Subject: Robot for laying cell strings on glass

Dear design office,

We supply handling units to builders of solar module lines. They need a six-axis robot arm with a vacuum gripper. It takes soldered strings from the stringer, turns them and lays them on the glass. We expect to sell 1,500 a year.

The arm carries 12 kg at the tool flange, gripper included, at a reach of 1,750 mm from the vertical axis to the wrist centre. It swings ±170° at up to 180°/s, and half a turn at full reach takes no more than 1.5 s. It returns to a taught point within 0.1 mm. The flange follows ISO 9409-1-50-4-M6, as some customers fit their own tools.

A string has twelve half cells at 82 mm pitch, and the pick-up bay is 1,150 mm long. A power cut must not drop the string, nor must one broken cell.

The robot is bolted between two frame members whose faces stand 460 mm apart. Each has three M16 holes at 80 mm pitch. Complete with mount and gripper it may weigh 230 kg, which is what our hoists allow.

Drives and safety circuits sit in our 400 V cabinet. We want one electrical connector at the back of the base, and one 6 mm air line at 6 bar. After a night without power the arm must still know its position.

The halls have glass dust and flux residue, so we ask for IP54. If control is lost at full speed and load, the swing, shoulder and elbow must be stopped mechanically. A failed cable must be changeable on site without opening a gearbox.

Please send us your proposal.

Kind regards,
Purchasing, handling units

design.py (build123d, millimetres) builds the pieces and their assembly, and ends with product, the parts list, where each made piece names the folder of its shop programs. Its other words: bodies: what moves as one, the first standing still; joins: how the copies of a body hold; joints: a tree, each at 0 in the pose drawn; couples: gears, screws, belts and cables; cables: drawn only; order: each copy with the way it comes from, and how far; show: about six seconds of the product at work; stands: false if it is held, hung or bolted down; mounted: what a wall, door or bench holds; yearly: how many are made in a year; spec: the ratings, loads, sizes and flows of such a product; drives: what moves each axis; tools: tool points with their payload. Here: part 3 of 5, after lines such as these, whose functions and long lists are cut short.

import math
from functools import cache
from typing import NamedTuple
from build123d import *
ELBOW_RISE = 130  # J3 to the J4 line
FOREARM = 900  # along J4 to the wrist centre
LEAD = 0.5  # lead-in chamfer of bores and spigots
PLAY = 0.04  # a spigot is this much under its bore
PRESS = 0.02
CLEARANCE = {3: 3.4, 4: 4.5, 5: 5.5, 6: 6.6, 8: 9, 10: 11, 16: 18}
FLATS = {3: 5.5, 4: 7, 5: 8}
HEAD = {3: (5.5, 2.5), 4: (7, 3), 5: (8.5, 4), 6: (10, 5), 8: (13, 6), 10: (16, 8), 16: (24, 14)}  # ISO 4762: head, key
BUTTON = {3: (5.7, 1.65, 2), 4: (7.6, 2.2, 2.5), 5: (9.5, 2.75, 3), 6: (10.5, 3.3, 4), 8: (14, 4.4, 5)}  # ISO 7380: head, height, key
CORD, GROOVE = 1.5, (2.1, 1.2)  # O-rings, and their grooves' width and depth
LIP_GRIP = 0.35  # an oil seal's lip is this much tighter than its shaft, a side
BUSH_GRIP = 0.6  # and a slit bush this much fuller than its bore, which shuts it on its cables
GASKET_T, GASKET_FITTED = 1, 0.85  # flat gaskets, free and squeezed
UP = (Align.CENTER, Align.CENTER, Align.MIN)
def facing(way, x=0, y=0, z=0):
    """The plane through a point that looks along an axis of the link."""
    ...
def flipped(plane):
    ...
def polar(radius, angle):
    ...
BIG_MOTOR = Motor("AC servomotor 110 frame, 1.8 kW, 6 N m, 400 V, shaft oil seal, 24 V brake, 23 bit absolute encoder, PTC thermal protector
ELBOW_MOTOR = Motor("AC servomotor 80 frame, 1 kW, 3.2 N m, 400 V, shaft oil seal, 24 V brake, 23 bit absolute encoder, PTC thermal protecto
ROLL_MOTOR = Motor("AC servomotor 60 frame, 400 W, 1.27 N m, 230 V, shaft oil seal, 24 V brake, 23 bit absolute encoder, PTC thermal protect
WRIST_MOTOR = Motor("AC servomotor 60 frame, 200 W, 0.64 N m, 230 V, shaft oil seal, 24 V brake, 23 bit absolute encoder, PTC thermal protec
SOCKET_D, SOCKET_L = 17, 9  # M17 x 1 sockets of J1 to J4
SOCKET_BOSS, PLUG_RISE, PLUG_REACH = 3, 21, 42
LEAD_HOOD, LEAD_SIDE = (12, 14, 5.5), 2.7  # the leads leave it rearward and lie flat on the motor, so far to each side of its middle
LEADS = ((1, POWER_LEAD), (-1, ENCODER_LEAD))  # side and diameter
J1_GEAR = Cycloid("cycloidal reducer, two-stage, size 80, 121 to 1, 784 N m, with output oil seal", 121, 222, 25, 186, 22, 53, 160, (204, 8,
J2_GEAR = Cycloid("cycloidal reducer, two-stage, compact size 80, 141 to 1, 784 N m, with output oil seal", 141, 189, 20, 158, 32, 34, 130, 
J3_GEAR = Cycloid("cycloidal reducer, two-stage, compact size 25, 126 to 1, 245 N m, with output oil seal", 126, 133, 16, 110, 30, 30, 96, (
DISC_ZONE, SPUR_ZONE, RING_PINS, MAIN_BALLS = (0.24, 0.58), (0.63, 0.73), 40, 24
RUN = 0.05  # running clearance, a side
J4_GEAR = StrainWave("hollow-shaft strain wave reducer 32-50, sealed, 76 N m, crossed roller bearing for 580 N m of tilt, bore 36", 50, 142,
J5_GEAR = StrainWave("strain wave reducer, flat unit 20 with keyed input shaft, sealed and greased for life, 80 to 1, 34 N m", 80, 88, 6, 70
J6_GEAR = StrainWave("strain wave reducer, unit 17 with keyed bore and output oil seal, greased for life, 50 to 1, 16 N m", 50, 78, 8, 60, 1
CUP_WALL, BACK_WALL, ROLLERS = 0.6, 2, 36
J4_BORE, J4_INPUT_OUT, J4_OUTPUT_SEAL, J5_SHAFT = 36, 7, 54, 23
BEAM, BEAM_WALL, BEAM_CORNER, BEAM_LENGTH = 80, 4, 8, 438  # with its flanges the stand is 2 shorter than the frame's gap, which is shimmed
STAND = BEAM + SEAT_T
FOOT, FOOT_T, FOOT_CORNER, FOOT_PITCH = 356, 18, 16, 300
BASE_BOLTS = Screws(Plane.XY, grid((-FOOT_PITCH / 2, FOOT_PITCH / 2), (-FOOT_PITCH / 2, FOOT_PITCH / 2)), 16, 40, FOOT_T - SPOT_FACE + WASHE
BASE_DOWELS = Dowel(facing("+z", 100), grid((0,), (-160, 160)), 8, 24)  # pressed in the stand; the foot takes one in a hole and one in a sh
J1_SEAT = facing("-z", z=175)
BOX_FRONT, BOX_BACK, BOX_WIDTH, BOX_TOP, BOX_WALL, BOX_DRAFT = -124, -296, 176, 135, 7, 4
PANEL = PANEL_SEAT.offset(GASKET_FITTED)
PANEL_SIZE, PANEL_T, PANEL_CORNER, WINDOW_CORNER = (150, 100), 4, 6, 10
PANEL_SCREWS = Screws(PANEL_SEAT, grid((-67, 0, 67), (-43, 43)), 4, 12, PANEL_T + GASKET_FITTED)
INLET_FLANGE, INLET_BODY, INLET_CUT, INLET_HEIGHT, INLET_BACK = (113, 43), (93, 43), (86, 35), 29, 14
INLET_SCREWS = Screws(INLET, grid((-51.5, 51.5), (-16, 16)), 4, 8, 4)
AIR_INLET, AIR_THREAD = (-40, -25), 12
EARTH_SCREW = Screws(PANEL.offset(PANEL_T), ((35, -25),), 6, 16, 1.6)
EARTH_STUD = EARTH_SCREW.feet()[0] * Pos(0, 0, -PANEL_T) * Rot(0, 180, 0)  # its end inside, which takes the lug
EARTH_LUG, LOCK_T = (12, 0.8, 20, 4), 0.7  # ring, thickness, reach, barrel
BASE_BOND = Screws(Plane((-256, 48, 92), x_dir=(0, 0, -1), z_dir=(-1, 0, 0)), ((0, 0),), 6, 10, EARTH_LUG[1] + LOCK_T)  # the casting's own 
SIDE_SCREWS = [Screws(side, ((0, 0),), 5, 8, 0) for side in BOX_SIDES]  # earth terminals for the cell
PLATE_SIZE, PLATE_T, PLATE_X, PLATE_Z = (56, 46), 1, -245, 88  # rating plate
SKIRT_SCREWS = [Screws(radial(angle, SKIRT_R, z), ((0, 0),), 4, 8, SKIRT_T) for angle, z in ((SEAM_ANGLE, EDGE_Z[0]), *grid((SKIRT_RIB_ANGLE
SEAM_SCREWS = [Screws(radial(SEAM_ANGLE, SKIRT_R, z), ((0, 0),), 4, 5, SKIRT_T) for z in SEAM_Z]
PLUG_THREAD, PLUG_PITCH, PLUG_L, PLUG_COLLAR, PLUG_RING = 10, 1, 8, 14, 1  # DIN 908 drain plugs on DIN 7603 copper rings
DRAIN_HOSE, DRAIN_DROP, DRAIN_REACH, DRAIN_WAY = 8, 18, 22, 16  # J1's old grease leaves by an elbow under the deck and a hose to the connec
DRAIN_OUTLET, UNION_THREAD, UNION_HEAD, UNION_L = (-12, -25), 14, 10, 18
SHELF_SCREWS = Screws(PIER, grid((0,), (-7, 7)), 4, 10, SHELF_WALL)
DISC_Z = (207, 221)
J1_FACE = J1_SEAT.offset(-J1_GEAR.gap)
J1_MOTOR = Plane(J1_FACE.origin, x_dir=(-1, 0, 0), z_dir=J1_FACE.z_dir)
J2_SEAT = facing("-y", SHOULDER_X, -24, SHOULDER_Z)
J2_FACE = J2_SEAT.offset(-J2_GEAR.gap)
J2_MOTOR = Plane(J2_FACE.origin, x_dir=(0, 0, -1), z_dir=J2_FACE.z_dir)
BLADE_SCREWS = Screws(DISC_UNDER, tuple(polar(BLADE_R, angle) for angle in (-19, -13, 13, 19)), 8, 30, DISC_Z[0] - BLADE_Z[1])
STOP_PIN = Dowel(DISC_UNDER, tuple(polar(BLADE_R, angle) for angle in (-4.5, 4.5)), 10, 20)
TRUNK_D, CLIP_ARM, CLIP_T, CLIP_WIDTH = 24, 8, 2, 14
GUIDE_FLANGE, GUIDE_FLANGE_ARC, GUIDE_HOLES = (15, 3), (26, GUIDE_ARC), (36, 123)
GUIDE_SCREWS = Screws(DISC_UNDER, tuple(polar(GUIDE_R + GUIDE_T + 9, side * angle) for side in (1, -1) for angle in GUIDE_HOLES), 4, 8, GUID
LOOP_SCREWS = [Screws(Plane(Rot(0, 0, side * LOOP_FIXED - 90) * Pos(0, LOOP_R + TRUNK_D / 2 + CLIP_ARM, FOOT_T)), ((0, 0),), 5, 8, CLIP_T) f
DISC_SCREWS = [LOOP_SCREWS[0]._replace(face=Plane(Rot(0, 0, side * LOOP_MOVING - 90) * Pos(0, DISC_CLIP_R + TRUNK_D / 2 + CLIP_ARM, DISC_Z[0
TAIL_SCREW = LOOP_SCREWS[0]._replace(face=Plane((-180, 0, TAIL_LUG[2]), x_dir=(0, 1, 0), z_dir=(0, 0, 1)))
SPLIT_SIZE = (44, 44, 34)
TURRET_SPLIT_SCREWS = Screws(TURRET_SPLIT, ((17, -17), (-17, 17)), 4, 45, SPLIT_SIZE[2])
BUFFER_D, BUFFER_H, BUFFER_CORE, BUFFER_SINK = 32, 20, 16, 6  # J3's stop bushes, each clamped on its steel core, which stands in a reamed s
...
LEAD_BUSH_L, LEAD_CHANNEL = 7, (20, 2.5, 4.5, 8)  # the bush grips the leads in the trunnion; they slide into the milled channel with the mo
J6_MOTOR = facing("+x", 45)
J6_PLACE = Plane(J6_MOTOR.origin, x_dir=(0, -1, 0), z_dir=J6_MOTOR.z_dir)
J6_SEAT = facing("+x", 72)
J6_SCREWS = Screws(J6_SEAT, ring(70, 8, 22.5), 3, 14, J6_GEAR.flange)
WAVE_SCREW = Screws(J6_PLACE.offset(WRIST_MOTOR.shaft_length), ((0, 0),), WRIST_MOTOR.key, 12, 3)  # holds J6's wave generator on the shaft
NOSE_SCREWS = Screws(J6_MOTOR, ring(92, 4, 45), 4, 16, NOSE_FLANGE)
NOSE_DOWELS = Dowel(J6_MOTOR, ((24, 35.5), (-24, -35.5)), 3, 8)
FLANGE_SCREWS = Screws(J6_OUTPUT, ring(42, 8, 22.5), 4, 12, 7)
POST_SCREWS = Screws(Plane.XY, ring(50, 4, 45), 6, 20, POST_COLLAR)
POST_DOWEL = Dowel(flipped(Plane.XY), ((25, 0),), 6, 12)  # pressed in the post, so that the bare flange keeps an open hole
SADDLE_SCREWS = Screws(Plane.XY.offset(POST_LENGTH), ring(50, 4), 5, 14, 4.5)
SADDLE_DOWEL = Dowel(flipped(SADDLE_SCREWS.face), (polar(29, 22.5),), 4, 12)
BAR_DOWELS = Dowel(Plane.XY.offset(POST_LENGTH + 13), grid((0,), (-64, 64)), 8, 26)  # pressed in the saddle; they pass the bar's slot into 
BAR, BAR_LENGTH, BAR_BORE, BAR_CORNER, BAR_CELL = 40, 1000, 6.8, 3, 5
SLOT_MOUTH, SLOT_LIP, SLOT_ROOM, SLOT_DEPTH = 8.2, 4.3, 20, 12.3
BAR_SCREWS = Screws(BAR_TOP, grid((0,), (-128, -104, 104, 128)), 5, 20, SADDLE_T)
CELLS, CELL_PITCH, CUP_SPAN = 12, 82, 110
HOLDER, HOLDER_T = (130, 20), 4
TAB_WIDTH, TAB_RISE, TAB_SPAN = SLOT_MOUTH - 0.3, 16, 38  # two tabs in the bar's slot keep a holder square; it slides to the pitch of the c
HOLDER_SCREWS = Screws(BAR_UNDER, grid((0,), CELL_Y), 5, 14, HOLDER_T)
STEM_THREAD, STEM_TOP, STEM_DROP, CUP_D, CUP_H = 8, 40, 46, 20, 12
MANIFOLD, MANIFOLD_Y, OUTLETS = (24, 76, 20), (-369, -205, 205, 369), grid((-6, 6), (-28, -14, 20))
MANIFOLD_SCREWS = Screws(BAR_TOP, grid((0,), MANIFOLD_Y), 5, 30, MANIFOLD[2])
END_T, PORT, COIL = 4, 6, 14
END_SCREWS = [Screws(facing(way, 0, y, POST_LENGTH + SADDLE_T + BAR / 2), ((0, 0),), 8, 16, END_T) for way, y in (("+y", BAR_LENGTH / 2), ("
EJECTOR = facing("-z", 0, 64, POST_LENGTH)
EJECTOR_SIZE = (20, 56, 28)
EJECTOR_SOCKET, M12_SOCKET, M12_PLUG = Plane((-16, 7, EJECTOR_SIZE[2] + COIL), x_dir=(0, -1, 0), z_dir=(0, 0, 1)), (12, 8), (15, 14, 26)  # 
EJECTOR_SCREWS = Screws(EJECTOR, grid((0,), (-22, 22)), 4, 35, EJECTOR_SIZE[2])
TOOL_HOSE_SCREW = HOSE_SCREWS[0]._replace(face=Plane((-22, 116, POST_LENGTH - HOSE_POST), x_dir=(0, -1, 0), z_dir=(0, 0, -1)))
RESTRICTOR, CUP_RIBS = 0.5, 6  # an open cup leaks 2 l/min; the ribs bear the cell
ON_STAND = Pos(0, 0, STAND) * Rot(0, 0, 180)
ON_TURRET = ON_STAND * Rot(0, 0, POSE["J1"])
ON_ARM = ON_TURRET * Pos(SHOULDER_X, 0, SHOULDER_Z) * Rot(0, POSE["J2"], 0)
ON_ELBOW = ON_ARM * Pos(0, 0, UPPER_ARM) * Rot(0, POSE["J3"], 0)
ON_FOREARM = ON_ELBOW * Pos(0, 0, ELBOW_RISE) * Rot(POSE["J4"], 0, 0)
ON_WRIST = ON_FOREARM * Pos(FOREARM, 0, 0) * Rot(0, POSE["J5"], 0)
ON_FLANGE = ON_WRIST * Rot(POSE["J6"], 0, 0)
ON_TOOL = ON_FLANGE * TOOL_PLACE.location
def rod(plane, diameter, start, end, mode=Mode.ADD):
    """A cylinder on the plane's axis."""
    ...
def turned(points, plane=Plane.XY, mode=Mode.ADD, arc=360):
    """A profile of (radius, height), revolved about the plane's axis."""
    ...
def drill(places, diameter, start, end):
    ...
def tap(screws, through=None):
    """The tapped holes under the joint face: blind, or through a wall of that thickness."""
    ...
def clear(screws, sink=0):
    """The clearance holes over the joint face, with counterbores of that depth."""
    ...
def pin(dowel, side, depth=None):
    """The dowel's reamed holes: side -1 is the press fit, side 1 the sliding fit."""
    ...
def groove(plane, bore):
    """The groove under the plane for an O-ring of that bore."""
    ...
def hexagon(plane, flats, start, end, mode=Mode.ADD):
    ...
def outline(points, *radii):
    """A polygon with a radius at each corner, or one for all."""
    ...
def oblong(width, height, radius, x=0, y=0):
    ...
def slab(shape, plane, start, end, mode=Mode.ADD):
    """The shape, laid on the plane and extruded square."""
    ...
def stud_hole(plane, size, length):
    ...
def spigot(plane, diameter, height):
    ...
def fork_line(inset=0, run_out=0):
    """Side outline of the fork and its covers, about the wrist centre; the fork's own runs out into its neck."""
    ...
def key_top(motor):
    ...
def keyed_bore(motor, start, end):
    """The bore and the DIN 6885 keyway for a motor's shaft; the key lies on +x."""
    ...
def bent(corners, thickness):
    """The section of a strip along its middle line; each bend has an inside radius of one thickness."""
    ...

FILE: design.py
@cache
def make_battery_gasket():
    """It lies on the wall's rim and on the lid's posts, so it seals the screws too."""
    with BuildPart() as gasket:
        with BuildSketch():
            RectangleRounded(BATTERY_SIZE, BATTERY_SIZE, BATTERY_CORNER)
            RectangleRounded(BATTERY_ROOM, BATTERY_ROOM, BATTERY_CORNER - BATTERY_T, mode=Mode.SUBTRACT)
            with Locations(*LID_SCREWS.spots):
                Circle(COVER_BOSS / 2 + 1)
                Circle(CLEARANCE[LID_SCREWS.size] / 2, mode=Mode.SUBTRACT)
        extrude(amount=GASKET_T)
    return gasket.part


@cache
def make_battery_lid():
    with BuildPart() as lid:
        slab(oblong(BATTERY_SIZE, BATTERY_SIZE, BATTERY_CORNER), Plane.XY, 0, LID_T)
        clear(LID_SCREWS._replace(face=Plane.XY))
    return lid.part


@cache
def make_backup_board():
    with BuildPart() as board:
        slab(oblong(*BOARD_SIZE, BOARD_CORNER), Plane.XY, 0, BOARD_T)
        with Locations(*BOARD_HOLES):
            Hole(BOARD_HOLE / 2)
        with Locations(*[(0, y) for y in CELL_ROWS]), Locations(*CELL_PEGS):
            Hole(PEG_D / 2)
    return board.part


@cache
def make_harness_clamp():
    middle = CLAMP_T / 2
    knee = CLAMP_FLAT[1] + 1.5 * CLAMP_T * math.tan(math.radians(CLAMP_ANGLE / 2))
    tip = TONGUE.from_local_coords((CLAMP_TONGUE, 0, -middle))
    with BuildPart() as clamp:
        slab(bent([(CLAMP_FLAT[0], middle), (knee, middle), (tip.X, tip.Z)], CLAMP_T), Plane.XZ, -CLAMP_WIDTH / 2, CLAMP_WIDTH / 2)
        clear(CLAMP_SCREWS[0]._replace(face=Plane.XY))
        clear(CLIP_SCREW)
    return clamp.part


@cache
def make_socket_bracket():
    middle, (back, front) = BRACKET_T / 2, BRACKET_FLAT
    with BuildPart() as bracket:
        slab(bent([(front, middle), (back + middle, middle), (back + middle, BRACKET_LEG)], BRACKET_T), Plane.XZ, -BRACKET_SPAN[1], -BRACKET_SPAN[0])
        clear(BRACKET_SCREWS.seen_from(BRACKET))
        rod(USER, USER_D, 0, -BRACKET_T, Mode.SUBTRACT)
        tap(USER_SCREWS, BRACKET_T)
    return bracket.part


def mark_line():
    (length, width), (reach, tongue) = MARK_SIZE, MARK_TONGUE
    half = [(-length / 2, width / 2), (length / 2, width / 2), (length / 2, tongue / 2), (length / 2 + reach, tongue / 2)]
    return outline(half + [(x, -y) for x, y in half[::-1]], 2)


@cache
def make_zero_mark():
    with BuildPart() as mark:
        slab(mark_line(), Plane.XY, 0, MARK_T)
        clear(MARK_SCREWS[0]._replace(face=Plane.XY))
    return mark.part


@cache
def make_motor_plate():
    with BuildPart() as plate:
        with BuildSketch():
            RectangleRounded(*MOTOR_PLATE, 4)
            Circle(WRIST_MOTOR.pilot / 2 + 0.1, mode=Mode.SUBTRACT)
            with Locations(*PLATE_SCREWS.spots):  # the slots set the belt's tension
                SlotCenterToCenter(SLOT_TRAVEL, CLEARANCE[PLATE_SCREWS.size], mode=Mode.SUBTRACT)
        extrude(amount=MOTOR_PLATE_T)
        tap(J5_MOTOR_SCREWS.seen_from(J5_MOTOR), MOTOR_PLATE_T)
    return plate.part


@cache
def make_cover_gasket():
    with BuildPart() as gasket:
        with BuildSketch():
            add(fork_line())
            add(fork_line(GASKET_WIDTH), mode=Mode.SUBTRACT)
            with Locations(*COVER_SPOTS):
                Circle(COVER_BOSS / 2 + 1)
                Circle(CLEARANCE[4] / 2, mode=Mode.SUBTRACT)
        extrude(amount=GASKET_T)
    return gasket.part


@cache
def make_cup_holder():
    with BuildPart() as holder:
        with BuildSketch():
            SlotOverall(*HOLDER)
            with GridLocations(CUP_SPAN, 0, 2, 1):
                Circle(STEM_THREAD / 2 + 0.25, mode=Mode.SUBTRACT)
        extrude(amount=HOLDER_T)
        half, tip = (TAB_SPAN - HOLDER_T) / 2, HOLDER_T - TAB_RISE
        slab(bent([(-half, tip), (-half, HOLDER_T / 2), (half, HOLDER_T / 2), (half, tip)], HOLDER_T), Plane.YZ, -TAB_WIDTH / 2, TAB_WIDTH / 2)
        rod(Plane.XY, CLEARANCE[HOLDER_SCREWS.size], 0, HOLDER_T, Mode.SUBTRACT)
    return holder.part


@cache
def make_end_plate():
    with BuildPart() as plate:
        slab(oblong(BAR, BAR, BAR_CORNER), Plane.XY, 0, END_T)
        clear(END_SCREWS[0]._replace(face=Plane.XY))
    return plate.part


# ================================================================ servomotors
def band(inner, outer, start, end, mode=Mode.ADD):
    turned([(inner, start), (outer, start), (outer, end), (inner, end)], mode=mode)


def motor_room(motor):
    return round(0.43 * motor.frame)


@cache
def make_motor_housing(motor):
    back, room, (front, rear) = motor.cap - motor.length, motor_room(motor), motor.bearings
    seat, shaft, head = motor.shaft / 2 + motor.race, motor.shaft / 2 + 0.5, HEAD[motor.screw[0]][0] / 2 + 1
    with BuildPart() as housing:
        with BuildSketch():
            Rectangle(motor.frame, motor.frame)
            Circle(motor.circle / 2 + motor.screw[0] - 0.5, mode=Mode.INTERSECT)
        extrude(amount=back)
        with BuildSketch(Plane.XY.offset(-motor.flange)):  # the corners are fluted, for the screws and their driver
            with PolarLocations(motor.circle / 2 + head, 4, 45):
                RectangleRounded(4 * head, 4 * head, head)
        extrude(amount=back, mode=Mode.SUBTRACT)
        for z in (-2 * motor.flange, rear + motor.race):  # joints of the end shields
            with BuildSketch(Plane.XY.offset(z)):
                Rectangle(motor.frame + 2, motor.frame + 2)
                Rectangle(motor.frame - 1.6, motor.frame - 1.6, mode=Mode.SUBTRACT)
            extrude(amount=-1.5, mode=Mode.SUBTRACT)
        with BuildSketch(Plane.XY.offset(back)):
            RegularPolygon(motor.cap_size / 2, 8, major_radius=False, rotation=22.5)
            fillet(vertices(), motor.cap_size / 3.5)
        extrude(amount=-motor.cap)
        chamfer(housing.faces().sort_by(Axis.Z)[0].edges(), motor.cap / 10)
        spigot(Plane.XY, motor.pilot, motor.pilot_height)
        cap = motor.cap_size / 2 - 4
        turned([(0, motor.pilot_height), (shaft, motor.pilot_height), (shaft, front + motor.race), (seat, front + motor.race), (seat, front), (room, front), (room, rear + motor.race), (seat, rear + motor.race),
                (seat, rear), (room, rear), (room, back + 2), (shaft, back + 2), (shaft, back), (cap, back), (cap, 2 - motor.length), (0, 2 - motor.length)], mode=Mode.SUBTRACT)
        clear(motor.screws(Plane.XY))
        groove(Plane.XY, motor.seal)
        rod(Plane.XY.offset(motor.pilot_height), motor.lip[1], 0, -motor.lip[2], Mode.SUBTRACT)
        for outlet in motor.outlets():
            if motor.plugged:
                slab(oblong(SOCKET_D + 6, SOCKET_D + 6, 3), outlet, -SOCKET_BOSS - 1, 0)
                rod(outlet, SOCKET_D, 0, SOCKET_L)
                rod(outlet, SOCKET_D - 3, 2, SOCKET_L, Mode.SUBTRACT)
            else:
                slab(oblong(*LEAD_HOOD[:2], 1), outlet, -SOCKET_BOSS - 1, LEAD_HOOD[2] - SOCKET_BOSS)
    return housing.part


@cache
def make_motor_stator(motor):
    room, (front, rear), end = motor_room(motor), motor.bearings, motor.race * 0.7
    top, bottom, inner = front - 2, rear + motor.race + 2, motor.frame / 4 + 0.5
    with BuildPart() as stator:
        band(inner, room, bottom + end, top - end)
        with BuildSketch(Plane.XY.offset(top)), PolarLocations(inner, 12):  # slot openings
            Rectangle(motor.frame / 10, motor.frame / 40)
        extrude(amount=bottom - top, mode=Mode.SUBTRACT)
        for start, stop in ((bottom, bottom + end), (top - end, top)):  # end windings
            band(inner + motor.frame / 18, room - 2, start, stop)
    return stator.part


@cache
def make_motor_rotor(motor):
    (front, rear), radius, end = motor.bearings, (motor.shaft - PRESS) / 2, motor.shaft_length
    with BuildPart() as rotor:
        turned([(0, end), (radius - LEAD, end), (radius, end - LEAD), (radius, motor.cap / 2 - motor.length), (0, motor.cap / 2 - motor.length)])
        band(0, radius + 2, rear + motor.race, front)
        band(0, motor.frame / 4, rear + 2 * motor.race, front - motor.race)  # the magnets
        shaft_key(motor, 6, end - 2)
        tap(shaft_thread(motor), 14)
    return rotor.part


def shaft_key(motor, start, end):
    """A DIN 6885 key on +x, in a shaft of the motor's size."""
    slab(oblong(end - start, motor.key - PRESS, motor.key / 2 - 0.1), Plane((0, 0, (start + end) / 2), x_dir=(0, 0, 1), z_dir=(1, 0, 0)), 0, key_top(motor))


def shaft_thread(motor):
    return stud_hole(Plane.XY.offset(motor.shaft_length), motor.key, 12)


@cache
def make_motor_bearing(motor):
    inner, middle = motor.shaft / 2, (motor.shaft + motor.race) / 2
    with BuildPart() as bearing:
        band(inner, inner + motor.race, 0, motor.race)
        for z in (0, motor.race - 0.5):  # the shields lie back
            band(middle - motor.race / 4, middle + motor.race / 4, z, z + 0.5, Mode.SUBTRACT)
    return bearing.part


@cache
def make_motor_brake(motor):
    room, inner, top, bottom = motor_room(motor) - 1, motor.shaft / 2 + RUN, motor.bearings[1], motor.cap - motor.length + 3
    with BuildPart() as brake:
        band(inner + 3, room, bottom, top)
        band(inner, inner + 3, bottom + 1, bottom + 4)  # the friction disc, between its plates
        band(room - 5, room, bottom + 1.5, bottom + 3.5, Mode.SUBTRACT)
    return brake.part


@cache
def make_motor_encoder(motor):
    back, inner = motor.cap - motor.length, motor.shaft / 2 + RUN
    with BuildPart() as encoder:
        band(inner, motor.cap_size / 4, back - 0.6 * motor.cap, back)
        band(0, motor.cap_size / 2 - 7, back - 0.6 * motor.cap - 1.6, back - 0.6 * motor.cap)  # its board
    return encoder.part


@cache
def make_angled_plug():
    barrel = facing("+x", z=PLUG_RISE)
    with BuildPart() as plug:
        turned([(0, 1), (10, 1), (10.5, 2), (10.5, 10), (9, 11), (9, PLUG_RISE + 7), (6, PLUG_RISE + 10), (0, PLUG_RISE + 10)])
        turned([(0, 0), (8.5, 0), (8.5, 12), (9.5, 13), (9.5, PLUG_REACH - 11), (7, PLUG_REACH - 10), (7, PLUG_REACH), (0, PLUG_REACH)], barrel)
        hexagon(barrel, 17, PLUG_REACH - 9, PLUG_REACH - 2)
        rod(Plane.XY, SOCKET_D, 0, SOCKET_L, Mode.SUBTRACT)
    return plug.part


def lead_cavity(key):
    """Off centre, which keys the plug: to one side for power, to the other for an encoder."""
    return oblong(LEAD_SOCKET[0] - 4, LEAD_SOCKET[1] - 6, 1, 0, key)


@cache
def make_lead_socket(key):
    length, width, height = LEAD_SOCKET
    screw = LEAD_SOCKET_SCREWS[0]._replace(face=Plane.XY)
    with BuildPart() as socket:
        slab(oblong(length, width, 2), Plane.XY, 0, height)
        slab(oblong(length, 9, 3, length / 2 - 2, screw.spots[0][1]), Plane.XY, 0, LEAD_EAR)
        slab(lead_cavity(key), Plane.XY, height / 2, height, Mode.SUBTRACT)
        clear(screw)
    return socket.part


@cache
def make_lead_plug(key):
    length, width, height = LEAD_SOCKET
    with BuildPart() as plug:
        slab(oblong(length, width, 2), Plane.XY, height, height + LEAD_PLUG)
        slab(lead_cavity(key), Plane.XY, height / 2 + 0.5, height)
    return plug.part


# ================================================================ reducers
def race(diameter, ball, z):
    with Locations((0, 0, z)):
        Torus(diameter / 2, ball / 2 + PRESS, mode=Mode.SUBTRACT)


@cache
def make_ball_row(diameter, ball, count):
    with BuildPart() as row:
        band(diameter / 2 - ball / 6, diameter / 2 + ball / 6, -ball / 5, ball / 5)  # the cage
        with PolarLocations(diameter / 2, count, 180 / count):
            Sphere(ball / 2)
    return row.part


def roller_race(gear):
    radius, half = gear.output / 2, (gear.roller + 2 * PRESS) / math.sqrt(2)
    turned([(radius - half, gear.row), (radius, gear.row - half), (radius + half, gear.row), (radius, gear.row + half)], mode=Mode.SUBTRACT)


@cache
def make_roller_row(gear):
    radius, roller = gear.output / 2, gear.roller
    with BuildPart() as row:
        band(radius - roller / 6, radius + roller / 6, -roller / 5, roller / 5)  # the cage
        with Locations(*[Rot(0, 0, 360 * (k + 0.5) / ROLLERS) * Pos(radius, 0, 0) * Rot(0, 45 * (-1) ** k, 0) for k in range(ROLLERS)]):
            Cylinder(roller / 2, roller - 0.3)
    return row.part


def lip_seat(gear):
    """The seat of a reducer's output seal, whose open side looks into the reducer."""
    return facing("-z", z=gear.nose)


@cache
def make_reducer_case(gear):
    inside, body, nose = gear.output / 2 + RUN, (gear.body - PLAY) / 2, gear.nose
    low, high = map(gear.level, DISC_ZONE)
    with BuildPart() as case:
        turned([(inside, -gear.depth), (body - 1, -gear.depth), (body, 1 - gear.depth), (body, 0), (gear.outer / 2, 0), (gear.outer / 2, gear.flange), (body, gear.flange), (body, nose), (inside, nose)])
        with Locations((0, 0, low + 0.5)), PolarLocations(inside, RING_PINS):
            Cylinder(2 * gear.throw, high - low - 1, align=UP)
        for z in gear.ball_rows:
            race(gear.output, gear.ball, z)
        groove(flipped(Plane.XY), gear.seals[0])
        rod(lip_seat(gear), gear.lip[1], 0, gear.lip[2], Mode.SUBTRACT)
        clear(gear.case_screws(Plane.XY))
    return case.part


def hub_radius(gear):
    return gear.motor.shaft / 2 + 5


def spur_radius(gear):
    return (gear.output / 2 - gear.pinion) / 2 - 0.2


@cache
def make_reducer_carrier(gear):
    (low, high), (under, over) = map(gear.level, DISC_ZONE), map(gear.level, SPUR_ZONE)
    cranks = [Pos(x, y) for x, y in gear.cranks]
    with BuildPart() as carrier:
        band(hub_radius(gear) + 1.5, (gear.output - PLAY) / 2, 1 - gear.depth, low)
        spigot(Plane.XY.offset(high), gear.output, gear.rise - high)
        with Locations((0, 0, low)), PolarLocations(0.31 * gear.output, 3, 60):  # pillars
            Cylinder(gear.output / 10, high - low, align=UP)
        rod(Plane.XY, gear.pinion + 3, high, gear.rise, Mode.SUBTRACT)
        drill(cranks, gear.output / 10, 1 - gear.depth, under)
        drill(cranks, 2 * spur_radius(gear) + 2, under - 0.5, over + 0.5)
        for z in gear.ball_rows:
            race(gear.output, gear.ball, z)
        groove(Plane.XY.offset(gear.rise), gear.seals[1])
        screws = gear.carrier_screws(Plane.XY)
        tap(screws, screws.length - screws.grip + 1.5)
        pin(gear.carrier_dowel(Plane.XY), -1)
    return carrier.part


def disc_thickness(gear):
    low, high = map(gear.level, DISC_ZONE)
    return (high - low) / 2


@cache
def make_reducer_disc(gear):
    radius = gear.output / 2 - 3 * gear.throw - 0.1
    with BuildPart() as disc:
        with BuildSketch():
            Circle(radius)
            with PolarLocations(radius + gear.throw, RING_PINS - 1):
                Circle(3 * gear.throw, mode=Mode.SUBTRACT)
            Circle(hub_radius(gear) + gear.throw + 0.5, mode=Mode.SUBTRACT)
            with Locations(*gear.cranks):
                Circle(0.08 * gear.output, mode=Mode.SUBTRACT)
            with PolarLocations(0.31 * gear.output, 3, 60):
                Circle(gear.output / 10 + gear.throw + 0.5, mode=Mode.SUBTRACT)
        extrude(amount=disc_thickness(gear) - 0.6)
    return disc.part


def disc_places(gear):
    return [Pos(way * gear.throw, 0, gear.level(DISC_ZONE[0]) + k * disc_thickness(gear)) for k, way in enumerate((1, -1))]


@cache
def make_reducer_crank(gear):
    under, over = map(gear.level, SPUR_ZONE)
    with BuildPart() as crank:
        rod(Plane.XY, gear.output / 10, 1 - gear.depth, under)
        rod(Plane.XY, 2 * spur_radius(gear), under, over)
        with Locations(*disc_places(gear)):
            Cylinder(0.08 * gear.output, disc_thickness(gear), align=UP)
    return crank.part


@cache
def make_input_gear(gear):
    """On the motor's shaft: z = 0 is the motor's flange."""
    end, hub, grip = gear.motor.shaft_length, hub_radius(gear), gear.bolt[2]
    tip = max(end + grip, gear.gap + gear.level(SPUR_ZONE[1]))
    with BuildPart() as pinion:
        turned([(0, 8), (hub, 8), (hub, end + 4), (gear.pinion / 2, end + 4), (gear.pinion / 2, tip - 1), (gear.pinion / 2 - 1, tip), (0, tip)])
        keyed_bore(gear.motor, 8, end)
        clear(gear.gear_screw(Plane.XY.offset(gear.gap)), tip - end - grip)
    return pinion.part


@cache
def make_wave_housing(gear):
    body, nose, floor, step = (gear.body - PLAY) / 2, gear.nose, BACK_WALL - gear.depth, gear.floor - 0.2
    inside, spline, hub = gear.output / 2 + RUN, gear.spline / 2 + 0.1, gear.hub / 2 + RUN
    with BuildPart() as housing:
        turned([(hub, -gear.depth), (body - LEAD, -gear.depth), (body, LEAD - gear.depth), (body, 0), (gear.outer / 2, 0), (gear.outer / 2, gear.flange), (body, gear.flange),
                (body, nose - LEAD), (body - LEAD, nose), (inside, nose), (inside, step), (spline, step), (spline, floor), (hub, floor)])
        roller_race(gear)
        rod(lip_seat(gear), gear.lip[1], 0, gear.lip[2], Mode.SUBTRACT)
        clear(WAVE_SCREWS[gear][0])
        if gear is not J5_GEAR:  # its grease room goes on behind it
            groove(flipped(Plane.XY), gear.body + 2)
        if gear is J6_GEAR:  # the wave generator comes in on the motor
            rod(Plane.XY, 2 * spline, -gear.depth, floor, Mode.SUBTRACT)
    return housing.part


@cache
def make_flexspline(gear):
    floor, screws = gear.floor, WAVE_SCREWS[gear][1]
    with BuildPart() as output:
        spigot(Plane.XY.offset(floor), gear.output, gear.rise - floor)
        band(gear.spline / 2 - CUP_WALL, gear.spline / 2, BACK_WALL + 0.5 - gear.depth, floor)
        roller_race(gear)
        tap(screws, screws.length - screws.grip + 1.5)
        if gear is J4_GEAR:
            rod(Plane.XY, J4_BORE, floor, gear.rise, Mode.SUBTRACT)
            groove(Plane.XY.offset(gear.rise), J4_OUTPUT_SEAL)
    return output.part


@cache
def make_wave_generator(gear):
    end_screw = WAVE_SCREW.seen_from(J6_PLACE.offset(J6_SEAT.origin.X - J6_MOTOR.origin.X))
    cam, floor = gear.spline / 2 - CUP_WALL - RUN, BACK_WALL + 2 * RUN - gear.depth
    top = end_screw.seats()[0].position.Z if gear is J6_GEAR else gear.floor - 2 * RUN
    with BuildPart() as generator:
        with BuildSketch(Plane.XY.offset(floor)):
            Ellipse(cam, cam - CUP_WALL)
        extrude(amount=gear.spline / 9)
        rod(Plane.XY, gear.hub - PLAY, -gear.depth, top)
        if gear is J4_GEAR:  # hollow, with a face for the wheel
            spigot(facing("-z", z=-gear.depth), gear.hub, J4_INPUT_OUT)
            rod(Plane.XY, J4_BORE, -gear.depth - J4_INPUT_OUT, top, Mode.SUBTRACT)
            tap(WHEEL_SCREWS.seen_from(J4_INPUT))
        elif gear is J5_GEAR:  # a keyed shaft like the motor's, for the pulley
            spigot(facing("-z", z=-gear.depth), WRIST_MOTOR.shaft, J5_SHAFT - gear.depth)
            shaft_key(WRIST_MOTOR, 1 - J5_SHAFT, -gear.depth - 2)
        else:  # drawn against the end of the motor's shaft
            keyed_bore(WRIST_MOTOR, -gear.depth, end_screw.face.origin.Z)
            clear(end_screw)
    return generator.part


WAVE_SCREWS = {  # those of the housing and those of the output, from the seat
    J4_GEAR: (J4_SCREWS.seen_from(J4_SEAT), ADAPTER_SCREWS.seen_from(J4_OUTPUT.offset(-J4_GEAR.rise))),
    J5_GEAR: (J5_SCREWS.seen_from(J5_SEAT), TILT_SCREWS.seen_from(J5_OUTPUT.offset(-J5_GEAR.rise))),
    J6_GEAR: (J6_SCREWS.seen_from(J6_SEAT), FLANGE_SCREWS.seen_from(J6_SEAT)),
}


# ================================================================ belt drive, bearing and seals
PULLEY_SET = Plane((0, 0, PULLEY_HUB[1] / 2 + 1), x_dir=(0, 1, 0), z_dir=(1, 0, 0))  # the set screw bears on the key


@cache
def make_pulley():
    (hub, start), (flange, rim) = PULLEY_HUB, PULLEY_FLANGE
    with BuildPart() as pulley:
        with BuildSketch(Plane.XY.offset(start + rim)):
            Circle(PULLEY_OD / 2)
            with PolarLocations(PULLEY_OD / 2, PULLEY_TEETH):
                RectangleRounded(2 * GROOVE_DEPTH, GROOVE_WIDTH, 0.88, mode=Mode.SUBTRACT)
        extrude(amount=PULLEY_FACE)
        rod(Plane.XY, hub, 0, start)
        for z in (start, start + rim + PULLEY_FACE):
            rod(Plane.XY, flange, z, z + rim)
        keyed_bore(WRIST_MOTOR, 0, start + 2 * rim + PULLEY_FACE)
        rod(PULLEY_SET, SET_SCREW[0], 0, hub, Mode.SUBTRACT)
    return pulley.part


@cache
def make_belt():
    """Round two equal pulleys, the first at the origin and the second on +x."""
    radius = PULLEY_TEETH * BELT_PITCH / (2 * math.pi)
    half = BELT_CENTRES + math.pi * radius

    def point(run, out):
        way, run = (1, run) if run < half else (-1, run - half)
        x, y = (run, radius + out) if run < BELT_CENTRES else polar(radius + out, 90 - math.degrees((run - BELT_CENTRES) / radius))
        x += BELT_CENTRES * (run >= BELT_CENTRES)
        return (x, y) if way > 0 else (BELT_CENTRES - x, -y)

    tooth = [(-u, depth) for u, depth in BELT_TOOTH[::-1]] + list(BELT_TOOTH)
    teeth = [point((k + 0.5) * BELT_PITCH + u, -BELT_LAND - depth) for k in range(round(2 * half / BELT_PITCH)) for u, depth in tooth]
    with BuildPart() as belt:
        with BuildSketch():
            with Locations((BELT_CENTRES / 2, 0)):
                SlotCenterToCenter(BELT_CENTRES, 2 * (radius + BELT_BACK))
            Polygon(*teeth[::-1], align=None, mode=Mode.SUBTRACT)
        extrude(amount=BELT_WIDTH / 2, both=True)
    return belt.part


@cache
def make_bearing_ring(way):
    """The outer ring (1) or the inner ring (-1) of the trunnion's bearing."""
    middle = (BEARING_D + BEARING_OD) / 2
    with BuildPart() as bearing:
        band((BEARING_OD if way > 0 else BEARING_D) / 2, middle / 2 + way * 0.3 * BALL_D, 0, BEARING_B)
        chamfer(bearing.edges().filter_by(GeomType.CIRCLE), 0.3)
        race(middle, BALL_D, BEARING_B / 2)
    return bearing.part


@cache
def make_lip_seal(shaft, outer, width):
    """DIN 3760 type A; it is open toward +z."""
    inner, section = shaft / 2 - LIP_GRIP, (outer - shaft) / 2 + LIP_GRIP
    profile = [(0.93, 0), (1, 0.1), (1, 0.9), (0.93, 1), (0.76, 1), (0.72, 0.28), (0.42, 0.28), (0.42, 0.95), (0.3, 0.95), (0, 0.72), (0.3, 0.28), (0.3, 0)]
    with BuildPart() as seal:
        turned([(inner + across * section, along * width) for across, along in profile])
    return seal.part


@cache
def make_o_ring(bore):
    with BuildPart() as o_ring:
        Torus((bore + CORD) / 2, CORD / 2)
    return o_ring.part


# ================================================================ fittings
@cache
def make_inlet():
    flange = INLET_SCREWS.grip
    with BuildPart() as inlet:
        slab(oblong(*INLET_FLANGE, 4), Plane.XY, 0, flange)
        slab(oblong(*INLET_BODY, 6), Plane.XY, flange, INLET_HEIGHT)
        slab(oblong(INLET_CUT[0] - 2, INLET_CUT[1] - 1, 3), Plane.XY, -INLET_BACK, 0)
        slab(oblong(*INLET_CUT, 3), Plane.XY, INLET_HEIGHT - 14, INLET_HEIGHT, Mode.SUBTRACT)
        for x, step, columns, rows, pin_size in ((-19, 6.5, 5, 4, 2.5), (19, 3.2, 10, 5, 1)):  # power and signal contacts
            with Locations((x, 0, INLET_HEIGHT - 14)), GridLocations(step, step, columns, rows):
                Box(pin_size, pin_size, 10, align=UP)
        for x in (-24, 24):  # pegs for the hood's levers
            rod(facing("+y", x, 0, 9), 7, -INLET_BODY[1] / 2 - 5, INLET_BODY[1] / 2 + 5)
        clear(INLET_SCREWS._replace(face=Plane.XY))
    return inlet.part


@cache
def make_air_inlet():
    with BuildPart() as union:
        rod(Plane.XY, AIR_THREAD, -16, 0)
        hexagon(Plane.XY, 14, 0, 7)
        turned([(0, 7), (6, 7), (6, 12), (4.5, 12), (4.5, 14), (6, 14), (6, 15), (0, 15)])
        rod(Plane.XY, 6, -16, 15, Mode.SUBTRACT)
    return union.part


@cache
def make_drain_elbow():
    with BuildPart() as elbow:
        rod(Plane.XY, PLUG_THREAD, -PLUG_L, 0)
        hexagon(Plane.XY, 14, 0, 6)
        rod(Plane.XY, 13, 6, DRAIN_DROP + 7)
        rod(ELBOW_PORT, 12, -DRAIN_REACH + PORT, 0)
        collet(ELBOW_PORT, DRAIN_HOSE)
        rod(Plane.XY, DRAIN_HOSE - 2, -PLUG_L, DRAIN_DROP + 3, Mode.SUBTRACT)
        rod(ELBOW_PORT, DRAIN_HOSE - 2.5, -DRAIN_REACH + PORT, 1, Mode.SUBTRACT)
    return elbow.part


@cache
def make_drain_union():
    with BuildPart() as union:
        rod(Plane.XY, UNION_THREAD, -UNION_L, 0)
        hexagon(Plane.XY, 17, 0, UNION_HEAD)
        rod(Plane.XY, PLUG_THREAD, 0, UNION_HEAD, Mode.SUBTRACT)
        rod(Plane.XY, DRAIN_HOSE, -UNION_L, 0, Mode.SUBTRACT)
    return union.part


@cache
def make_splitter():
    """Two halves, which the screws draw shut round the cables."""
    length, width, height = SPLIT_SIZE
    with BuildPart() as splitter:
        slab(oblong(length, width, 4), Plane.XY, 0, height)
        fillet(splitter.faces().sort_by(Axis.Z)[-1].edges(), 1)
        with BuildSketch(Plane.XY.offset(height / 2)):  # their seam
            RectangleRounded(length + 2, width + 2, 5)
            RectangleRounded(length - 1, width - 1, 3.5, mode=Mode.SUBTRACT)
        extrude(amount=0.3, both=True, mode=Mode.SUBTRACT)
        clear(TURRET_SPLIT_SCREWS._replace(face=Plane.XY))
    return splitter.part

@cache
def make_lead_bush():
    with BuildPart() as bush:
        rod(Plane.XY, TRUNNION_BORE + 2 * BUSH_GRIP, 0, LEAD_BUSH_L)
        chamfer(bush.edges().filter_by(GeomType.CIRCLE), 1)
        for side, diameter in LEADS:
            drill([Pos(0, -side * LEAD_SIDE)], diameter, 0, LEAD_BUSH_L)
    return bush.part


@cache
def make_sleeve_bush():
    """z = 0 is the housing's back, and +z goes into it."""
    flange, length, depth = SLEEVE_BUSH
    with BuildPart() as bush:
        turned([(0, -length), (flange / 2 - 1, -length), (flange / 2, 1 - length), (flange / 2, 0), (SEAL_D / 2 + BUSH_GRIP, 0), (SEAL_D / 2 + BUSH_GRIP, depth - 2), (SEAL_D / 2 - LEAD, depth), (0, depth)])
        for diameter, place in J4_CABLES:
            drill([Pos(place)], diameter, -length, depth)
    return bush.part


@cache
def make_p_clip(bundle):
    """Its screw stands at the origin, and the bundle runs along x."""
    centre = facing("+x", 0, -bundle / 2 - CLIP_ARM, bundle / 2 + CLIP_T)
    with BuildPart() as clip:
        slab(oblong(CLIP_WIDTH, bundle / 2 + CLIP_ARM + 8, 3, 0, (4 - bundle / 2 - CLIP_ARM) / 2), Plane.XY, 0, CLIP_T)
        rod(centre, bundle + 2 * CLIP_T - 0.2, 0.5 - CLIP_WIDTH / 2, CLIP_WIDTH / 2 - 0.5)
        rod(centre, bundle + 0.2, -CLIP_WIDTH, CLIP_WIDTH, Mode.SUBTRACT)
        rod(Plane.XY, CLEARANCE[5], 0, CLIP_T, Mode.SUBTRACT)
    return clip.part


@cache
def make_buffer():
    with BuildPart() as buffer:
        band(BUFFER_CORE / 2, BUFFER_D / 2, LEAD, BUFFER_H - LEAD)
        fillet(buffer.edges().filter_by(GeomType.CIRCLE).group_by(SortBy.RADIUS)[-1], 2)
    return buffer.part


@cache
def make_j2_buffer():
    with BuildPart() as buffer:
        band(J2_PIN_D[1] / 2, BUFFER_D / 2, J2_PIN_CONE[1], J2_PIN_L)
        fillet(buffer.edges().filter_by(GeomType.CIRCLE).group_by(SortBy.RADIUS)[-1], 2)
    return buffer.part


@cache
def make_rear_buffer():
    with BuildPart() as buffer:
        rod(Plane.XY, REAR_BUFFER_SIZE[0], 0, REAR_BUFFER_SIZE[1])
        fillet(buffer.faces().sort_by(Axis.Z)[-1].edges(), 3)
        rod(Plane.XY, REAR_BUFFER.size, -REAR_BUFFER.length, 0)
    return buffer.part


@cache
def make_grease_nipple():
    with BuildPart() as nipple:
        turned([(0, -5.5), (NIPPLE_THREAD / 2, -5.5), (NIPPLE_THREAD / 2, 3), (2.45, 4.4), (2.45, 5.8), (3.25, 6.8), (3.25, 7.9), (1.6, 10.5), (0, 10.5)])
        hexagon(Plane.XY, 7, 0, 3)
        rod(Plane.XY, 2.5, -5.5, 8, Mode.SUBTRACT)
    return nipple.part


@cache
def make_drain_plug():
    with BuildPart() as plug:
        turned([(0, -PLUG_L), (PLUG_THREAD / 2 - 0.7, -PLUG_L), (PLUG_THREAD / 2, 0.7 - PLUG_L), (PLUG_THREAD / 2, 0), (PLUG_COLLAR / 2, 0), (PLUG_COLLAR / 2, 3), (0, 3)])
        hexagon(Plane.XY, 5, -2, 3, Mode.SUBTRACT)
    return plug.part


@cache
def make_standoff(size, length):
    with BuildPart() as standoff:
        hexagon(Plane.XY, FLATS[size], 0, length)
        rod(Plane.XY, size, -STUD, 0)
        rod(Plane.XY, size, length - 2 * size, length, Mode.SUBTRACT)
    return standoff.part


@cache
def make_gland():
    with BuildPart() as gland:
        turned([(0, -8), (GLAND_D / 2, -8), (GLAND_D / 2, 5.5), (8.4, 5.5), (8.4, 16), (GLAND_D / 2, 22), (0, 22)])
        hexagon(Plane.XY, 15, 0, 3.5)
        rod(Plane.XY, 6.5, -8, 22, Mode.SUBTRACT)
    return gland.part


@cache
def make_tool_socket():
    with BuildPart() as socket:
        slab(oblong(USER_FLANGE, USER_FLANGE, 3), Plane.XY, 0, USER_SCREWS.grip)
        rod(Plane.XY, USER_THREAD, 0, USER_L)
        rod(Plane.XY, USER_D - 1, -10, 0)
        rod(Plane.XY, USER_THREAD - 4, 8, USER_L, Mode.SUBTRACT)
        clear(USER_SCREWS._replace(face=Plane.XY))
    return socket.part


@cache
def make_tool_plug():
    radius, length = USER_PLUG[0] / 2, USER_PLUG[1]
    with BuildPart() as plug:
        turned([(USER_THREAD / 2, 10), (radius, 10), (radius, 28), (radius - 2, 30), (radius - 2, length - 14), (7, length - 12), (6, length), (0, length), (0, USER_L), (USER_THREAD / 2, USER_L)])
        hexagon(Plane.XY, 20, length - 13, length - 5)
    return plug.part


def collet(plane, tube):
    """The sleeve of a push-in port for that tube."""
    turned([(0, 0), (tube / 2 + 2, 0), (tube / 2 + 2, 4), (tube / 2 + 1, 4), (tube / 2 + 1, 5), (tube / 2 + 2, 5), (tube / 2 + 2, PORT), (0, PORT)], plane)
    rod(plane, tube, 1, PORT, Mode.SUBTRACT)


@cache
def make_blanking_plug():
    """z = 0 is the foot of the port that it shuts."""
    with BuildPart() as plug:
        turned([(0, 1), (AIR_HOSE / 2 - LEAD, 1), (AIR_HOSE / 2, 1 + LEAD), (AIR_HOSE / 2, PORT + 4), (AIR_HOSE / 2 + 1, PORT + 4), (AIR_HOSE / 2 + 1, PORT + 14), (0, PORT + 14)])
    return plug.part


ELBOW_PORT = facing("-x", PORT - DRAIN_REACH, 0, DRAIN_DROP)
VALVE_PORTS = [facing(way, x, 0, VALVE_SIZE[2] / 2) for way, x in (("-x", -VALVE_SIZE[0] / 2), ("+x", VALVE_SIZE[0] / 2))]
MANIFOLD_PORTS = [facing(way, 0, y, MANIFOLD[2] / 2) for way, y in (("+y", MANIFOLD[1] / 2), ("-y", -MANIFOLD[1] / 2))]
EJECTOR_PORTS = [facing("+z", 0, -8, EJECTOR_SIZE[2]), facing("-y", 0, -EJECTOR_SIZE[1] / 2, 18), facing("+x", EJECTOR_SIZE[0] / 2, 10, 18)]


@cache
def make_valve():
    with BuildPart() as valve:
        slab(oblong(*VALVE_SIZE[:2], 3), Plane.XY, 0, VALVE_SIZE[2])
        slab(oblong(22, 22, 3), Plane.XY, VALVE_SIZE[2], VALVE_SIZE[2] + COIL)
        for port in VALVE_PORTS:
            collet(port, AIR_HOSE)
        clear(VALVE_SCREWS._replace(face=Plane.XY), 2)
    return valve.part


@cache
def make_ejector():
    with BuildPart() as ejector:
        slab(oblong(*EJECTOR_SIZE[:2], 2), Plane.XY, 0, EJECTOR_SIZE[2])
        slab(oblong(16, 14, 2, 0, 8), Plane.XY, EJECTOR_SIZE[2], EJECTOR_SIZE[2] + COIL)  # the vacuum switch
        rod(facing("-x", -EJECTOR_SIZE[0] / 2, 0, 16), 14, 0, 18)  # the silencer
        rod(facing("-x", -EJECTOR_SIZE[0] / 2, 16, 16), 10, 0, 12)  # the regulator's knob
        for y in (-22, -12.5):  # the coils of the suction valve and of the blow-off valve
            slab(oblong(9, 18, 2), facing("-x", -EJECTOR_SIZE[0] / 2, y, 17), 0, COIL)
        slab(oblong(18, 42, 2, EJECTOR_SOCKET.origin.X, -6), Plane.XY, EJECTOR_SIZE[2] - 4, EJECTOR_SOCKET.origin.Z)  # their board, which wires both and the switch to the socket
        rod(EJECTOR_SOCKET, M12_SOCKET[0], 0, M12_SOCKET[1])
        for port in EJECTOR_PORTS:
            collet(port, AIR_HOSE)
        clear(EJECTOR_SCREWS._replace(face=Plane.XY))
    return ejector.part


@cache
def make_ejector_plug():
    (thread_d, thread_l), (diameter, rise, reach) = M12_SOCKET, M12_PLUG
    with BuildPart() as plug:
        turned([(0, 1), (diameter / 2, 1), (diameter / 2, thread_l), (diameter / 2 - 1, thread_l + 1), (diameter / 2 - 1, rise + 4), (diameter / 2 - 3, rise + 6), (0, rise + 6)])
        turned([(0, 0), (5, 0), (5, reach - 10), (3.5, reach), (0, reach)], facing("+x", z=rise))
        rod(Plane.XY, thread_d, 0, thread_l, Mode.SUBTRACT)
    return plug.part


@cache
def make_manifold():
    with BuildPart() as manifold:
        slab(oblong(*MANIFOLD[:2], 2), Plane.XY, 0, MANIFOLD[2])
        for x, y in OUTLETS:
            collet(facing("+z", x, y, MANIFOLD[2]), 4)
        for port in MANIFOLD_PORTS:
            collet(port, AIR_HOSE)
        rod(Plane.XY, CLEARANCE[MANIFOLD_SCREWS.size], 0, MANIFOLD[2], Mode.SUBTRACT)
    return manifold.part


@cache
def make_stem():
    """z = 0 is the holder's underside; the cup is at +z."""
    coils = [(radius, z + rise) for z in range(6, STEM_DROP - 12, 4) for radius, rise in ((3, 0), (4.5, 1), (3, 2))]
    with BuildPart() as stem:
        turned([(0, -STEM_TOP), (3.5, -STEM_TOP), (3.5, 10 - STEM_TOP), (2.5, 10 - STEM_TOP), (2.5, -22), (STEM_THREAD / 2, -22), (STEM_THREAD / 2, 4), (3, 4), *coils, (3, STEM_DROP), (0, STEM_DROP)])
        hexagon(Plane.XY, 12, 0, 4)
        hexagon(Plane.XY, 10, STEM_DROP - 10, STEM_DROP - 5)
        rod(Plane.XY, 2.5, -STEM_TOP, STEM_DROP - 2, Mode.SUBTRACT)
        rod(Plane.XY, RESTRICTOR, STEM_DROP - 2, STEM_DROP, Mode.SUBTRACT)
    return stem.part


@cache
def make_cup():
    neck, lip = STEM_DROP - 5, STEM_DROP - 5 + CUP_H
    with BuildPart() as cup:
        turned([(3, neck), (5.5, neck), (5.5, lip - 5), (CUP_D / 2, lip - 0.8), (CUP_D / 2, lip), (CUP_D / 2 - 1, lip), (3, lip - 4)])
        for k in range(CUP_RIBS):
            slab(outline([(3.2, lip - 4.5), (5, lip - 4.5), (7.5, lip - 1.5), (7.5, lip - 0.5), (3.2, lip - 0.5)]), Plane.XZ.rotated((0, 0, 360 * k / CUP_RIBS)), -0.6, 0.6)
    return cup.part


@cache
def make_slot_nut():
    """z = 0 is the profile's face, and the slot runs along y."""
    half = [(3.9, 1.2), (3.9, 0), (6.75, 0), (6.75, -4), (4.35, -6.4)]
    with BuildPart() as nut:
        slab(outline([(way * x, z - SLOT_LIP) for way, side in ((1, half), (-1, half[::-1])) for x, z in side]), Plane.XZ, -11, 11)
        rod(Plane.XY, 5, 0, -SLOT_DEPTH, Mode.SUBTRACT)
    return nut.part


# ================================================================ screws, nuts and pins
def shank(size, length):
    return [(0, -length), (0.39 * size, -length), (size / 2, 0.11 * size - length), (size / 2, 0)]


@cache
def make_cap_screw(size, length):
    head, key = HEAD[size]
    with BuildPart() as screw:
        turned([*shank(size, length), (head / 2, 0), (head / 2, 0.9 * size), (0.45 * head, size), (0, size)])
        hexagon(Plane.XY, key, 0.45 * size, size, Mode.SUBTRACT)
    return screw.part


@cache
def make_button_screw(size, length):
    head, height, key = BUTTON[size]
    with BuildPart() as screw:
        with BuildSketch(Plane.XZ):
            with BuildLine():
                Polyline((0.6 * key, height), (0, height), *shank(size, length), (head / 2, 0), (head / 2, 0.15 * height))
                RadiusArc((head / 2, 0.15 * height), (0.6 * key, height), -0.55 * head)
            make_face()
        revolve(axis=Axis.Z)
        hexagon(Plane.XY, key, 0.3 * height, height, Mode.SUBTRACT)
    return screw.part


@cache
def make_set_screw():
    with BuildPart() as screw:
        turned([*shank(*SET_SCREW), (0, 0)])
        hexagon(Plane.XY, SET_SCREW[0] / 2, -2, 0, Mode.SUBTRACT)
    return screw.part


@cache
def make_thin_nut(size, flats):
    with BuildPart() as nut:
        hexagon(Plane.XY, flats, 0, size / 2)
        rod(Plane.XY, size, 0, size / 2, Mode.SUBTRACT)
    return nut.part


@cache
def make_lock_nut():
    """ISO 7040 M5."""
    with BuildPart() as nut:
        hexagon(Plane.XY, 8, 0, 4.7)
        turned([(0, 4.7), (3.75, 4.7), (3.2, 6.2), (0, 6.2)])
        rod(Plane.XY, 5, 0, 6.2, Mode.SUBTRACT)
    return nut.part


@cache
def make_earth_lug():
    ring_d, thickness, reach, barrel = EARTH_LUG
    wire = facing("+x", z=barrel / 2)
    with BuildPart() as lug:
        band(3.2, ring_d / 2, 0, thickness)
        slab(oblong(reach / 2, barrel - 1, 0.5, reach / 2), Plane.XY, 0, thickness)
        rod(wire, barrel, reach / 2, reach)
        rod(wire, barrel - 1, reach / 2 + 5, reach, Mode.SUBTRACT)
    return lug.part


@cache
def make_lock_washer():
    with BuildPart() as washer:
        with BuildSketch():
            Circle(5.5)
            Circle(3.2, mode=Mode.SUBTRACT)
            with PolarLocations(5.5, 12):
                Rectangle(2.4, 0.4, mode=Mode.SUBTRACT)
        extrude(amount=LOCK_T)
    return washer.part


@cache
def make_washer(bore, outer, thickness):
    with BuildPart() as washer:
        band(bore / 2, outer / 2, 0, thickness)
    return washer.part


@cache
def make_dowel(size, length):
    with BuildPart() as dowel:
        rod(Plane.XY, size, 0, length)
        chamfer(dowel.edges().filter_by(GeomType.CIRCLE), size / 10)
    return dowel.part


# ================================================================ places
LINKS = {"base": ON_STAND, "turret": ON_TURRET, "upper arm": ON_ARM, "elbow": ON_ELBOW, "forearm": ON_FOREARM, "wrist": ON_WRIST, "flange": ON_FLANGE, "tool": ON_TOOL}


def at(link, plane=Plane.XY, z=0):
    return LINKS[link] * plane.location * Pos(0, 0, z)


def moved(plane, x=0, y=0, z=0, turn=0):
    return Plane(plane.location * Pos(x, y, z) * Rot(0, 0, turn))


MOTORS = {"J1": at("turret", J1_MOTOR), "J2": at("turret", J2_MOTOR), "J3": at("elbow", J3_MOTOR), "J4": at("elbow", J4_MOTOR), "J5": at("forearm", J5_MOTOR), "J6": at("wrist", J6_PLACE)}
MAIN_MOTORS, WRIST_MOTORS = (MOTORS["J1"], MOTORS["J2"]), (MOTORS["J5"], MOTORS["J6"])
CASES = {"J1": at("turret", J1_SEAT), "J2": at("turret", J2_SEAT), "J3": at("elbow", J3_SEAT), "J4": at("elbow", J4_SEAT), "J5": at("forearm", J5_SEAT), "J6": at("wrist", J6_SEAT)}
OUTPUTS = {"J1": at("base", J1_SEAT), "J2": at("upper arm", ARM_J2), "J3": at("upper arm", ARM_J3),
           "J4": at("forearm", J4_OUTPUT, -J4_GEAR.rise), "J5": at("wrist", J5_OUTPUT, -J5_GEAR.rise), "J6": at("flange", J6_SEAT)}
GEARS = {"J1": J1_GEAR, "J2": J2_GEAR, "J3": J3_GEAR, "J4": J4_GEAR, "J5": J5_GEAR, "J6": J6_GEAR}
CYCLOIDS = ("J1", "J2", "J3")
PLUGS = [MOTORS[joint] * outlet.location * Rot(0, 0, turn) for joint, motor, turn in (("J1", BIG_MOTOR, 0), ("J2", BIG_MOTOR, 90), ("J3", ELBOW_MOTOR, -90), ("J4", ROLL_MOTOR, 90)) for outlet in motor.outlets()]
J5_INPUT = moved(J5_SEAT, turn=180)  # its key looks the same way as the motor's
PULLEYS = [at("forearm", moved(J5_MOTOR, x, 0, PULLEY_Y - FORK_HALF)) for x in (0, -BELT_CENTRES)]
COVERS = [Plane((FOREARM, way * FORK_HALF, 0), x_dir=(1, 0, 0), z_dir=(0, way, 0)) for way in (1, -1)]
BEARING = at("wrist", TRUNNION, TRUNNION_SHOULDER[1])
CLAMPS = [arm_pad(z) for z in CLAMP_Z]
TRUNK_CLIPS = [Plane(clamp.location * CLIP_SEAT.location) for clamp in CLAMPS]
RATING = Plane((PLATE_X, BOX_WIDTH / 2 - (PLATE_Z - FOOT_T) * math.tan(math.radians(BOX_DRAFT)), PLATE_Z), x_dir=(-1, 0, 0), z_dir=(0, *polar(1, BOX_DRAFT)))
TOOL_SOCKET = Plane(BRACKET.location * USER.location)
BATTERY_GLAND = Plane(BATTERY.location * GLAND.location)
LUGS = [ON_STAND * EARTH_STUD * Pos(0, 0, EARTH_SCREW.grip), at("base", BASE_BOND.face), at("upper arm", ARM_BOND.face), at("forearm", FORK_BOND.face)]
J4_BACK = facing("+x", J4_FACE.origin.X, 0, ELBOW_RISE)
SEAL_SEAT = J4_BACK.offset(SEAL_DEPTH - SEAL_W)
GUIDE_FLANGES = [ON_TURRET * Pos(0, 0, DISC_Z[0] - GUIDE_FLANGE[1] / 2) * Rot(turn, 0, 0) for turn in (0, 180)]
EJECTOR_PLUG = at("tool", EJECTOR) * EJECTOR_SOCKET.location
NUTS = [foot for screws in (MANIFOLD_SCREWS, BAR_SCREWS, HOLDER_SCREWS) for foot in screws.feet()]
SUNK = CORD / 2 - GROOVE[1]  # of an O-ring's middle, under its face
GREASE_PORTS = [OUTPUTS[joint] * Pos(0, 0, GEARS[joint].rise + GEARS[joint].carrier[3]) for joint in CYCLOIDS]
UNION = at("base", moved(PANEL, *DRAIN_OUTLET, PANEL_T))
DRAINS = [UNION * Pos(0, 0, UNION_HEAD), *GREASE_PORTS[1:], at("elbow", J4_DRAIN.face)]
BUFFERS = [at("upper arm", seat) for seat in J3_BUFFERS]
STAND_FLANGES = [ON_STAND * facing(way, 0, y, BEAM / 2 - STAND).location for way, y in (("+y", BEAM_LENGTH / 2), ("-y", -BEAM_LENGTH / 2))]
BLANKED = [ON_TOOL * MANIFOLD_SCREWS.feet()[k] * MANIFOLD_PORTS[end].location for k, end in ((0, 1), (-1, 0))]  # the outer ports of the end manifolds
LEAD_BUSH = at("wrist", TRUNNION, TRUNNION_L - LEAD_BUSH_L)

# The black cap screws are grade 12.9. All screws are tightened to torque with thread locker, which also seals the holes that go through.
CAP, BUTTON_HEAD = "ISO4762", "ISO7380"
SCREWS = {  # name: link, standard, patterns
    "Base bolt": ("base", CAP, BASE_BOLTS),
    "Skirt screw": ("base", BUTTON_HEAD, *SKIRT_SCREWS),
    "Seam screw": ("base", BUTTON_HEAD, *SEAM_SCREWS),
    "Connector plate screw": ("base", BUTTON_HEAD, PANEL_SCREWS),
    "Inlet screw": ("base", CAP, INLET_SCREWS),
    "Earth stud": ("base", CAP, EARTH_SCREW),
    "Base bond screw": ("base", CAP, BASE_BOND),
    "Side screw": ("base", BUTTON_HEAD, *SIDE_SCREWS),
    "Shelf screw": ("base", BUTTON_HEAD, SHELF_SCREWS),
    "Loop clip screw": ("base", BUTTON_HEAD, *LOOP_SCREWS),
    "J1 carrier screw": ("base", CAP, J1_GEAR.carrier_screws(J1_SEAT)),
    "J1 case screw": ("turret", CAP, J1_GEAR.case_screws(J1_SEAT)),
    "J1 gear screw": ("turret", CAP, J1_GEAR.gear_screw(J1_SEAT)),
    "J1 motor screw": ("turret", CAP, BIG_MOTOR.screws(J1_FACE)),
    "J2 case screw": ("turret", CAP, J2_GEAR.case_screws(J2_SEAT)),
    "J2 gear screw": ("turret", CAP, J2_GEAR.gear_screw(J2_SEAT)),
    "J2 motor screw": ("turret", CAP, BIG_MOTOR.screws(J2_FACE)),
    "Disc clip screw": ("turret", BUTTON_HEAD, *DISC_SCREWS),
    "Guide screw": ("turret", BUTTON_HEAD, GUIDE_SCREWS),
    "Blade screw": ("turret", CAP, BLADE_SCREWS),
    "Tail clip screw": ("turret", BUTTON_HEAD, TAIL_SCREW),
    "J2 buffer screw": ("turret", CAP, J2_BUFFER_SCREW),
    "Turret splitter screw": ("turret", CAP, TURRET_SPLIT_SCREWS),
    "Battery plate screw": ("turret", CAP, BATTERY_SCREWS),
    "Board screw": ("turret", BUTTON_HEAD, BOARD_SCREWS),
    "Lid screw": ("turret", BUTTON_HEAD, LID_SCREWS),
    "J2 carrier screw": ("upper arm", CAP, J2_GEAR.carrier_screws(ARM_J2)),
    "J3 carrier screw": ("upper arm", CAP, J3_GEAR.carrier_screws(ARM_J3)),
    "J3 buffer screw": ("upper arm", CAP, *J3_BUFFER_SCREWS),
    "Arm bond screw": ("upper arm", CAP, ARM_BOND),
    "Clamp screw": ("upper arm", BUTTON_HEAD, *CLAMP_SCREWS[:2]),
    "Trunk clip screw": ("upper arm", BUTTON_HEAD, *map(CLIP_SCREW.placed, CLAMPS)),
    "J3 case screw": ("elbow", CAP, J3_GEAR.case_screws(J3_SEAT)),
    "J3 gear screw": ("elbow", CAP, J3_GEAR.gear_screw(J3_SEAT)),
    "J3 motor screw": ("elbow", CAP, ELBOW_MOTOR.screws(J3_FACE)),
    "J4 housing screw": ("elbow", CAP, J4_SCREWS),
    "J4 wheel screw": ("elbow", CAP, WHEEL_SCREWS),
    "J4 motor screw": ("elbow", CAP, ROLL_MOTOR.screws(J4_FACE)),
    "Elbow splitter screw": ("elbow", CAP, ELBOW_SPLIT_SCREWS),
    "Valve screw": ("elbow", CAP, VALVE_SCREWS),
    "Mark screw": ("elbow", CAP, *MARK_SCREWS),
    "Bracket screw": ("elbow", CAP, BRACKET_SCREWS),
    "Socket screw": ("elbow", BUTTON_HEAD, USER_SCREWS.placed(BRACKET)),
    "Adapter screw": ("forearm", CAP, ADAPTER_SCREWS),
    "Sleeve screw": ("forearm", CAP, SLEEVE_SCREWS),
    "Tube screw": ("forearm", CAP, ROOT_SCREWS),
    "Fork screw": ("forearm", CAP, *TIP_SCREWS),
    "Fork bond screw": ("forearm", CAP, FORK_BOND),
    "Hose clip screw": ("forearm", BUTTON_HEAD, *HOSE_SCREWS, FORK_HOSE_SCREW),
    "Lead socket screw": ("forearm", CAP, *LEAD_SOCKET_SCREWS),
    "Lead clip screw": ("forearm", BUTTON_HEAD, LEAD_CLIP_SCREW),
    "J5 housing screw": ("forearm", CAP, J5_SCREWS),
    "J5 motor screw": ("forearm", CAP, J5_MOTOR_SCREWS),
    "Motor plate screw": ("forearm", CAP, PLATE_SCREWS),
    "Cover screw": ("forearm", CAP, *COVER_SCREWS),
    "J5 output screw": ("wrist", CAP, TILT_SCREWS),
    "Trunnion screw": ("wrist", CAP, TRUNNION_SCREWS),
    "Nose screw": ("wrist", CAP, NOSE_SCREWS),
    "J6 motor screw": ("wrist", CAP, WRIST_MOTOR.screws(J6_PLACE)),
    "J6 gear screw": ("wrist", CAP, WAVE_SCREW),
    "J6 housing screw": ("wrist", CAP, J6_SCREWS),
    "Flange screw": ("flange", CAP, FLANGE_SCREWS),
    "Post screw": ("tool", CAP, POST_SCREWS),
    "Saddle screw": ("tool", CAP, SADDLE_SCREWS),
    "Bar screw": ("tool", CAP, BAR_SCREWS),
    "Holder screw": ("tool", CAP, HOLDER_SCREWS),
    "Manifold screw": ("tool", CAP, MANIFOLD_SCREWS),
    "Ejector screw": ("tool", CAP, EJECTOR_SCREWS),
    "Tool clip screw": ("tool", BUTTON_HEAD, TOOL_HOSE_SCREW),
    "End screw": ("tool", BUTTON_HEAD, *END_SCREWS),
}

DOWELS = {
    "Base dowel": ("base", BASE_DOWELS),
    "J1 dowel": ("base", J1_GEAR.carrier_dowel(J1_SEAT)),
    "Stop pin": ("turret", STOP_PIN),
    "J2 dowel": ("upper arm", J2_GEAR.carrier_dowel(ARM_J2)),
    "J3 dowel": ("upper arm", J3_GEAR.carrier_dowel(ARM_J3)),
    "Tube dowel": ("forearm", ROOT_DOWEL),
    "Fork dowel": ("forearm", TIP_DOWEL),
    "Nose dowel": ("wrist", NOSE_DOWELS),
    "Tool dowel": ("tool", POST_DOWEL),
    "Saddle dowel": ("tool", SADDLE_DOWEL),
    "Bar dowel": ("tool", BAR_DOWELS),
}
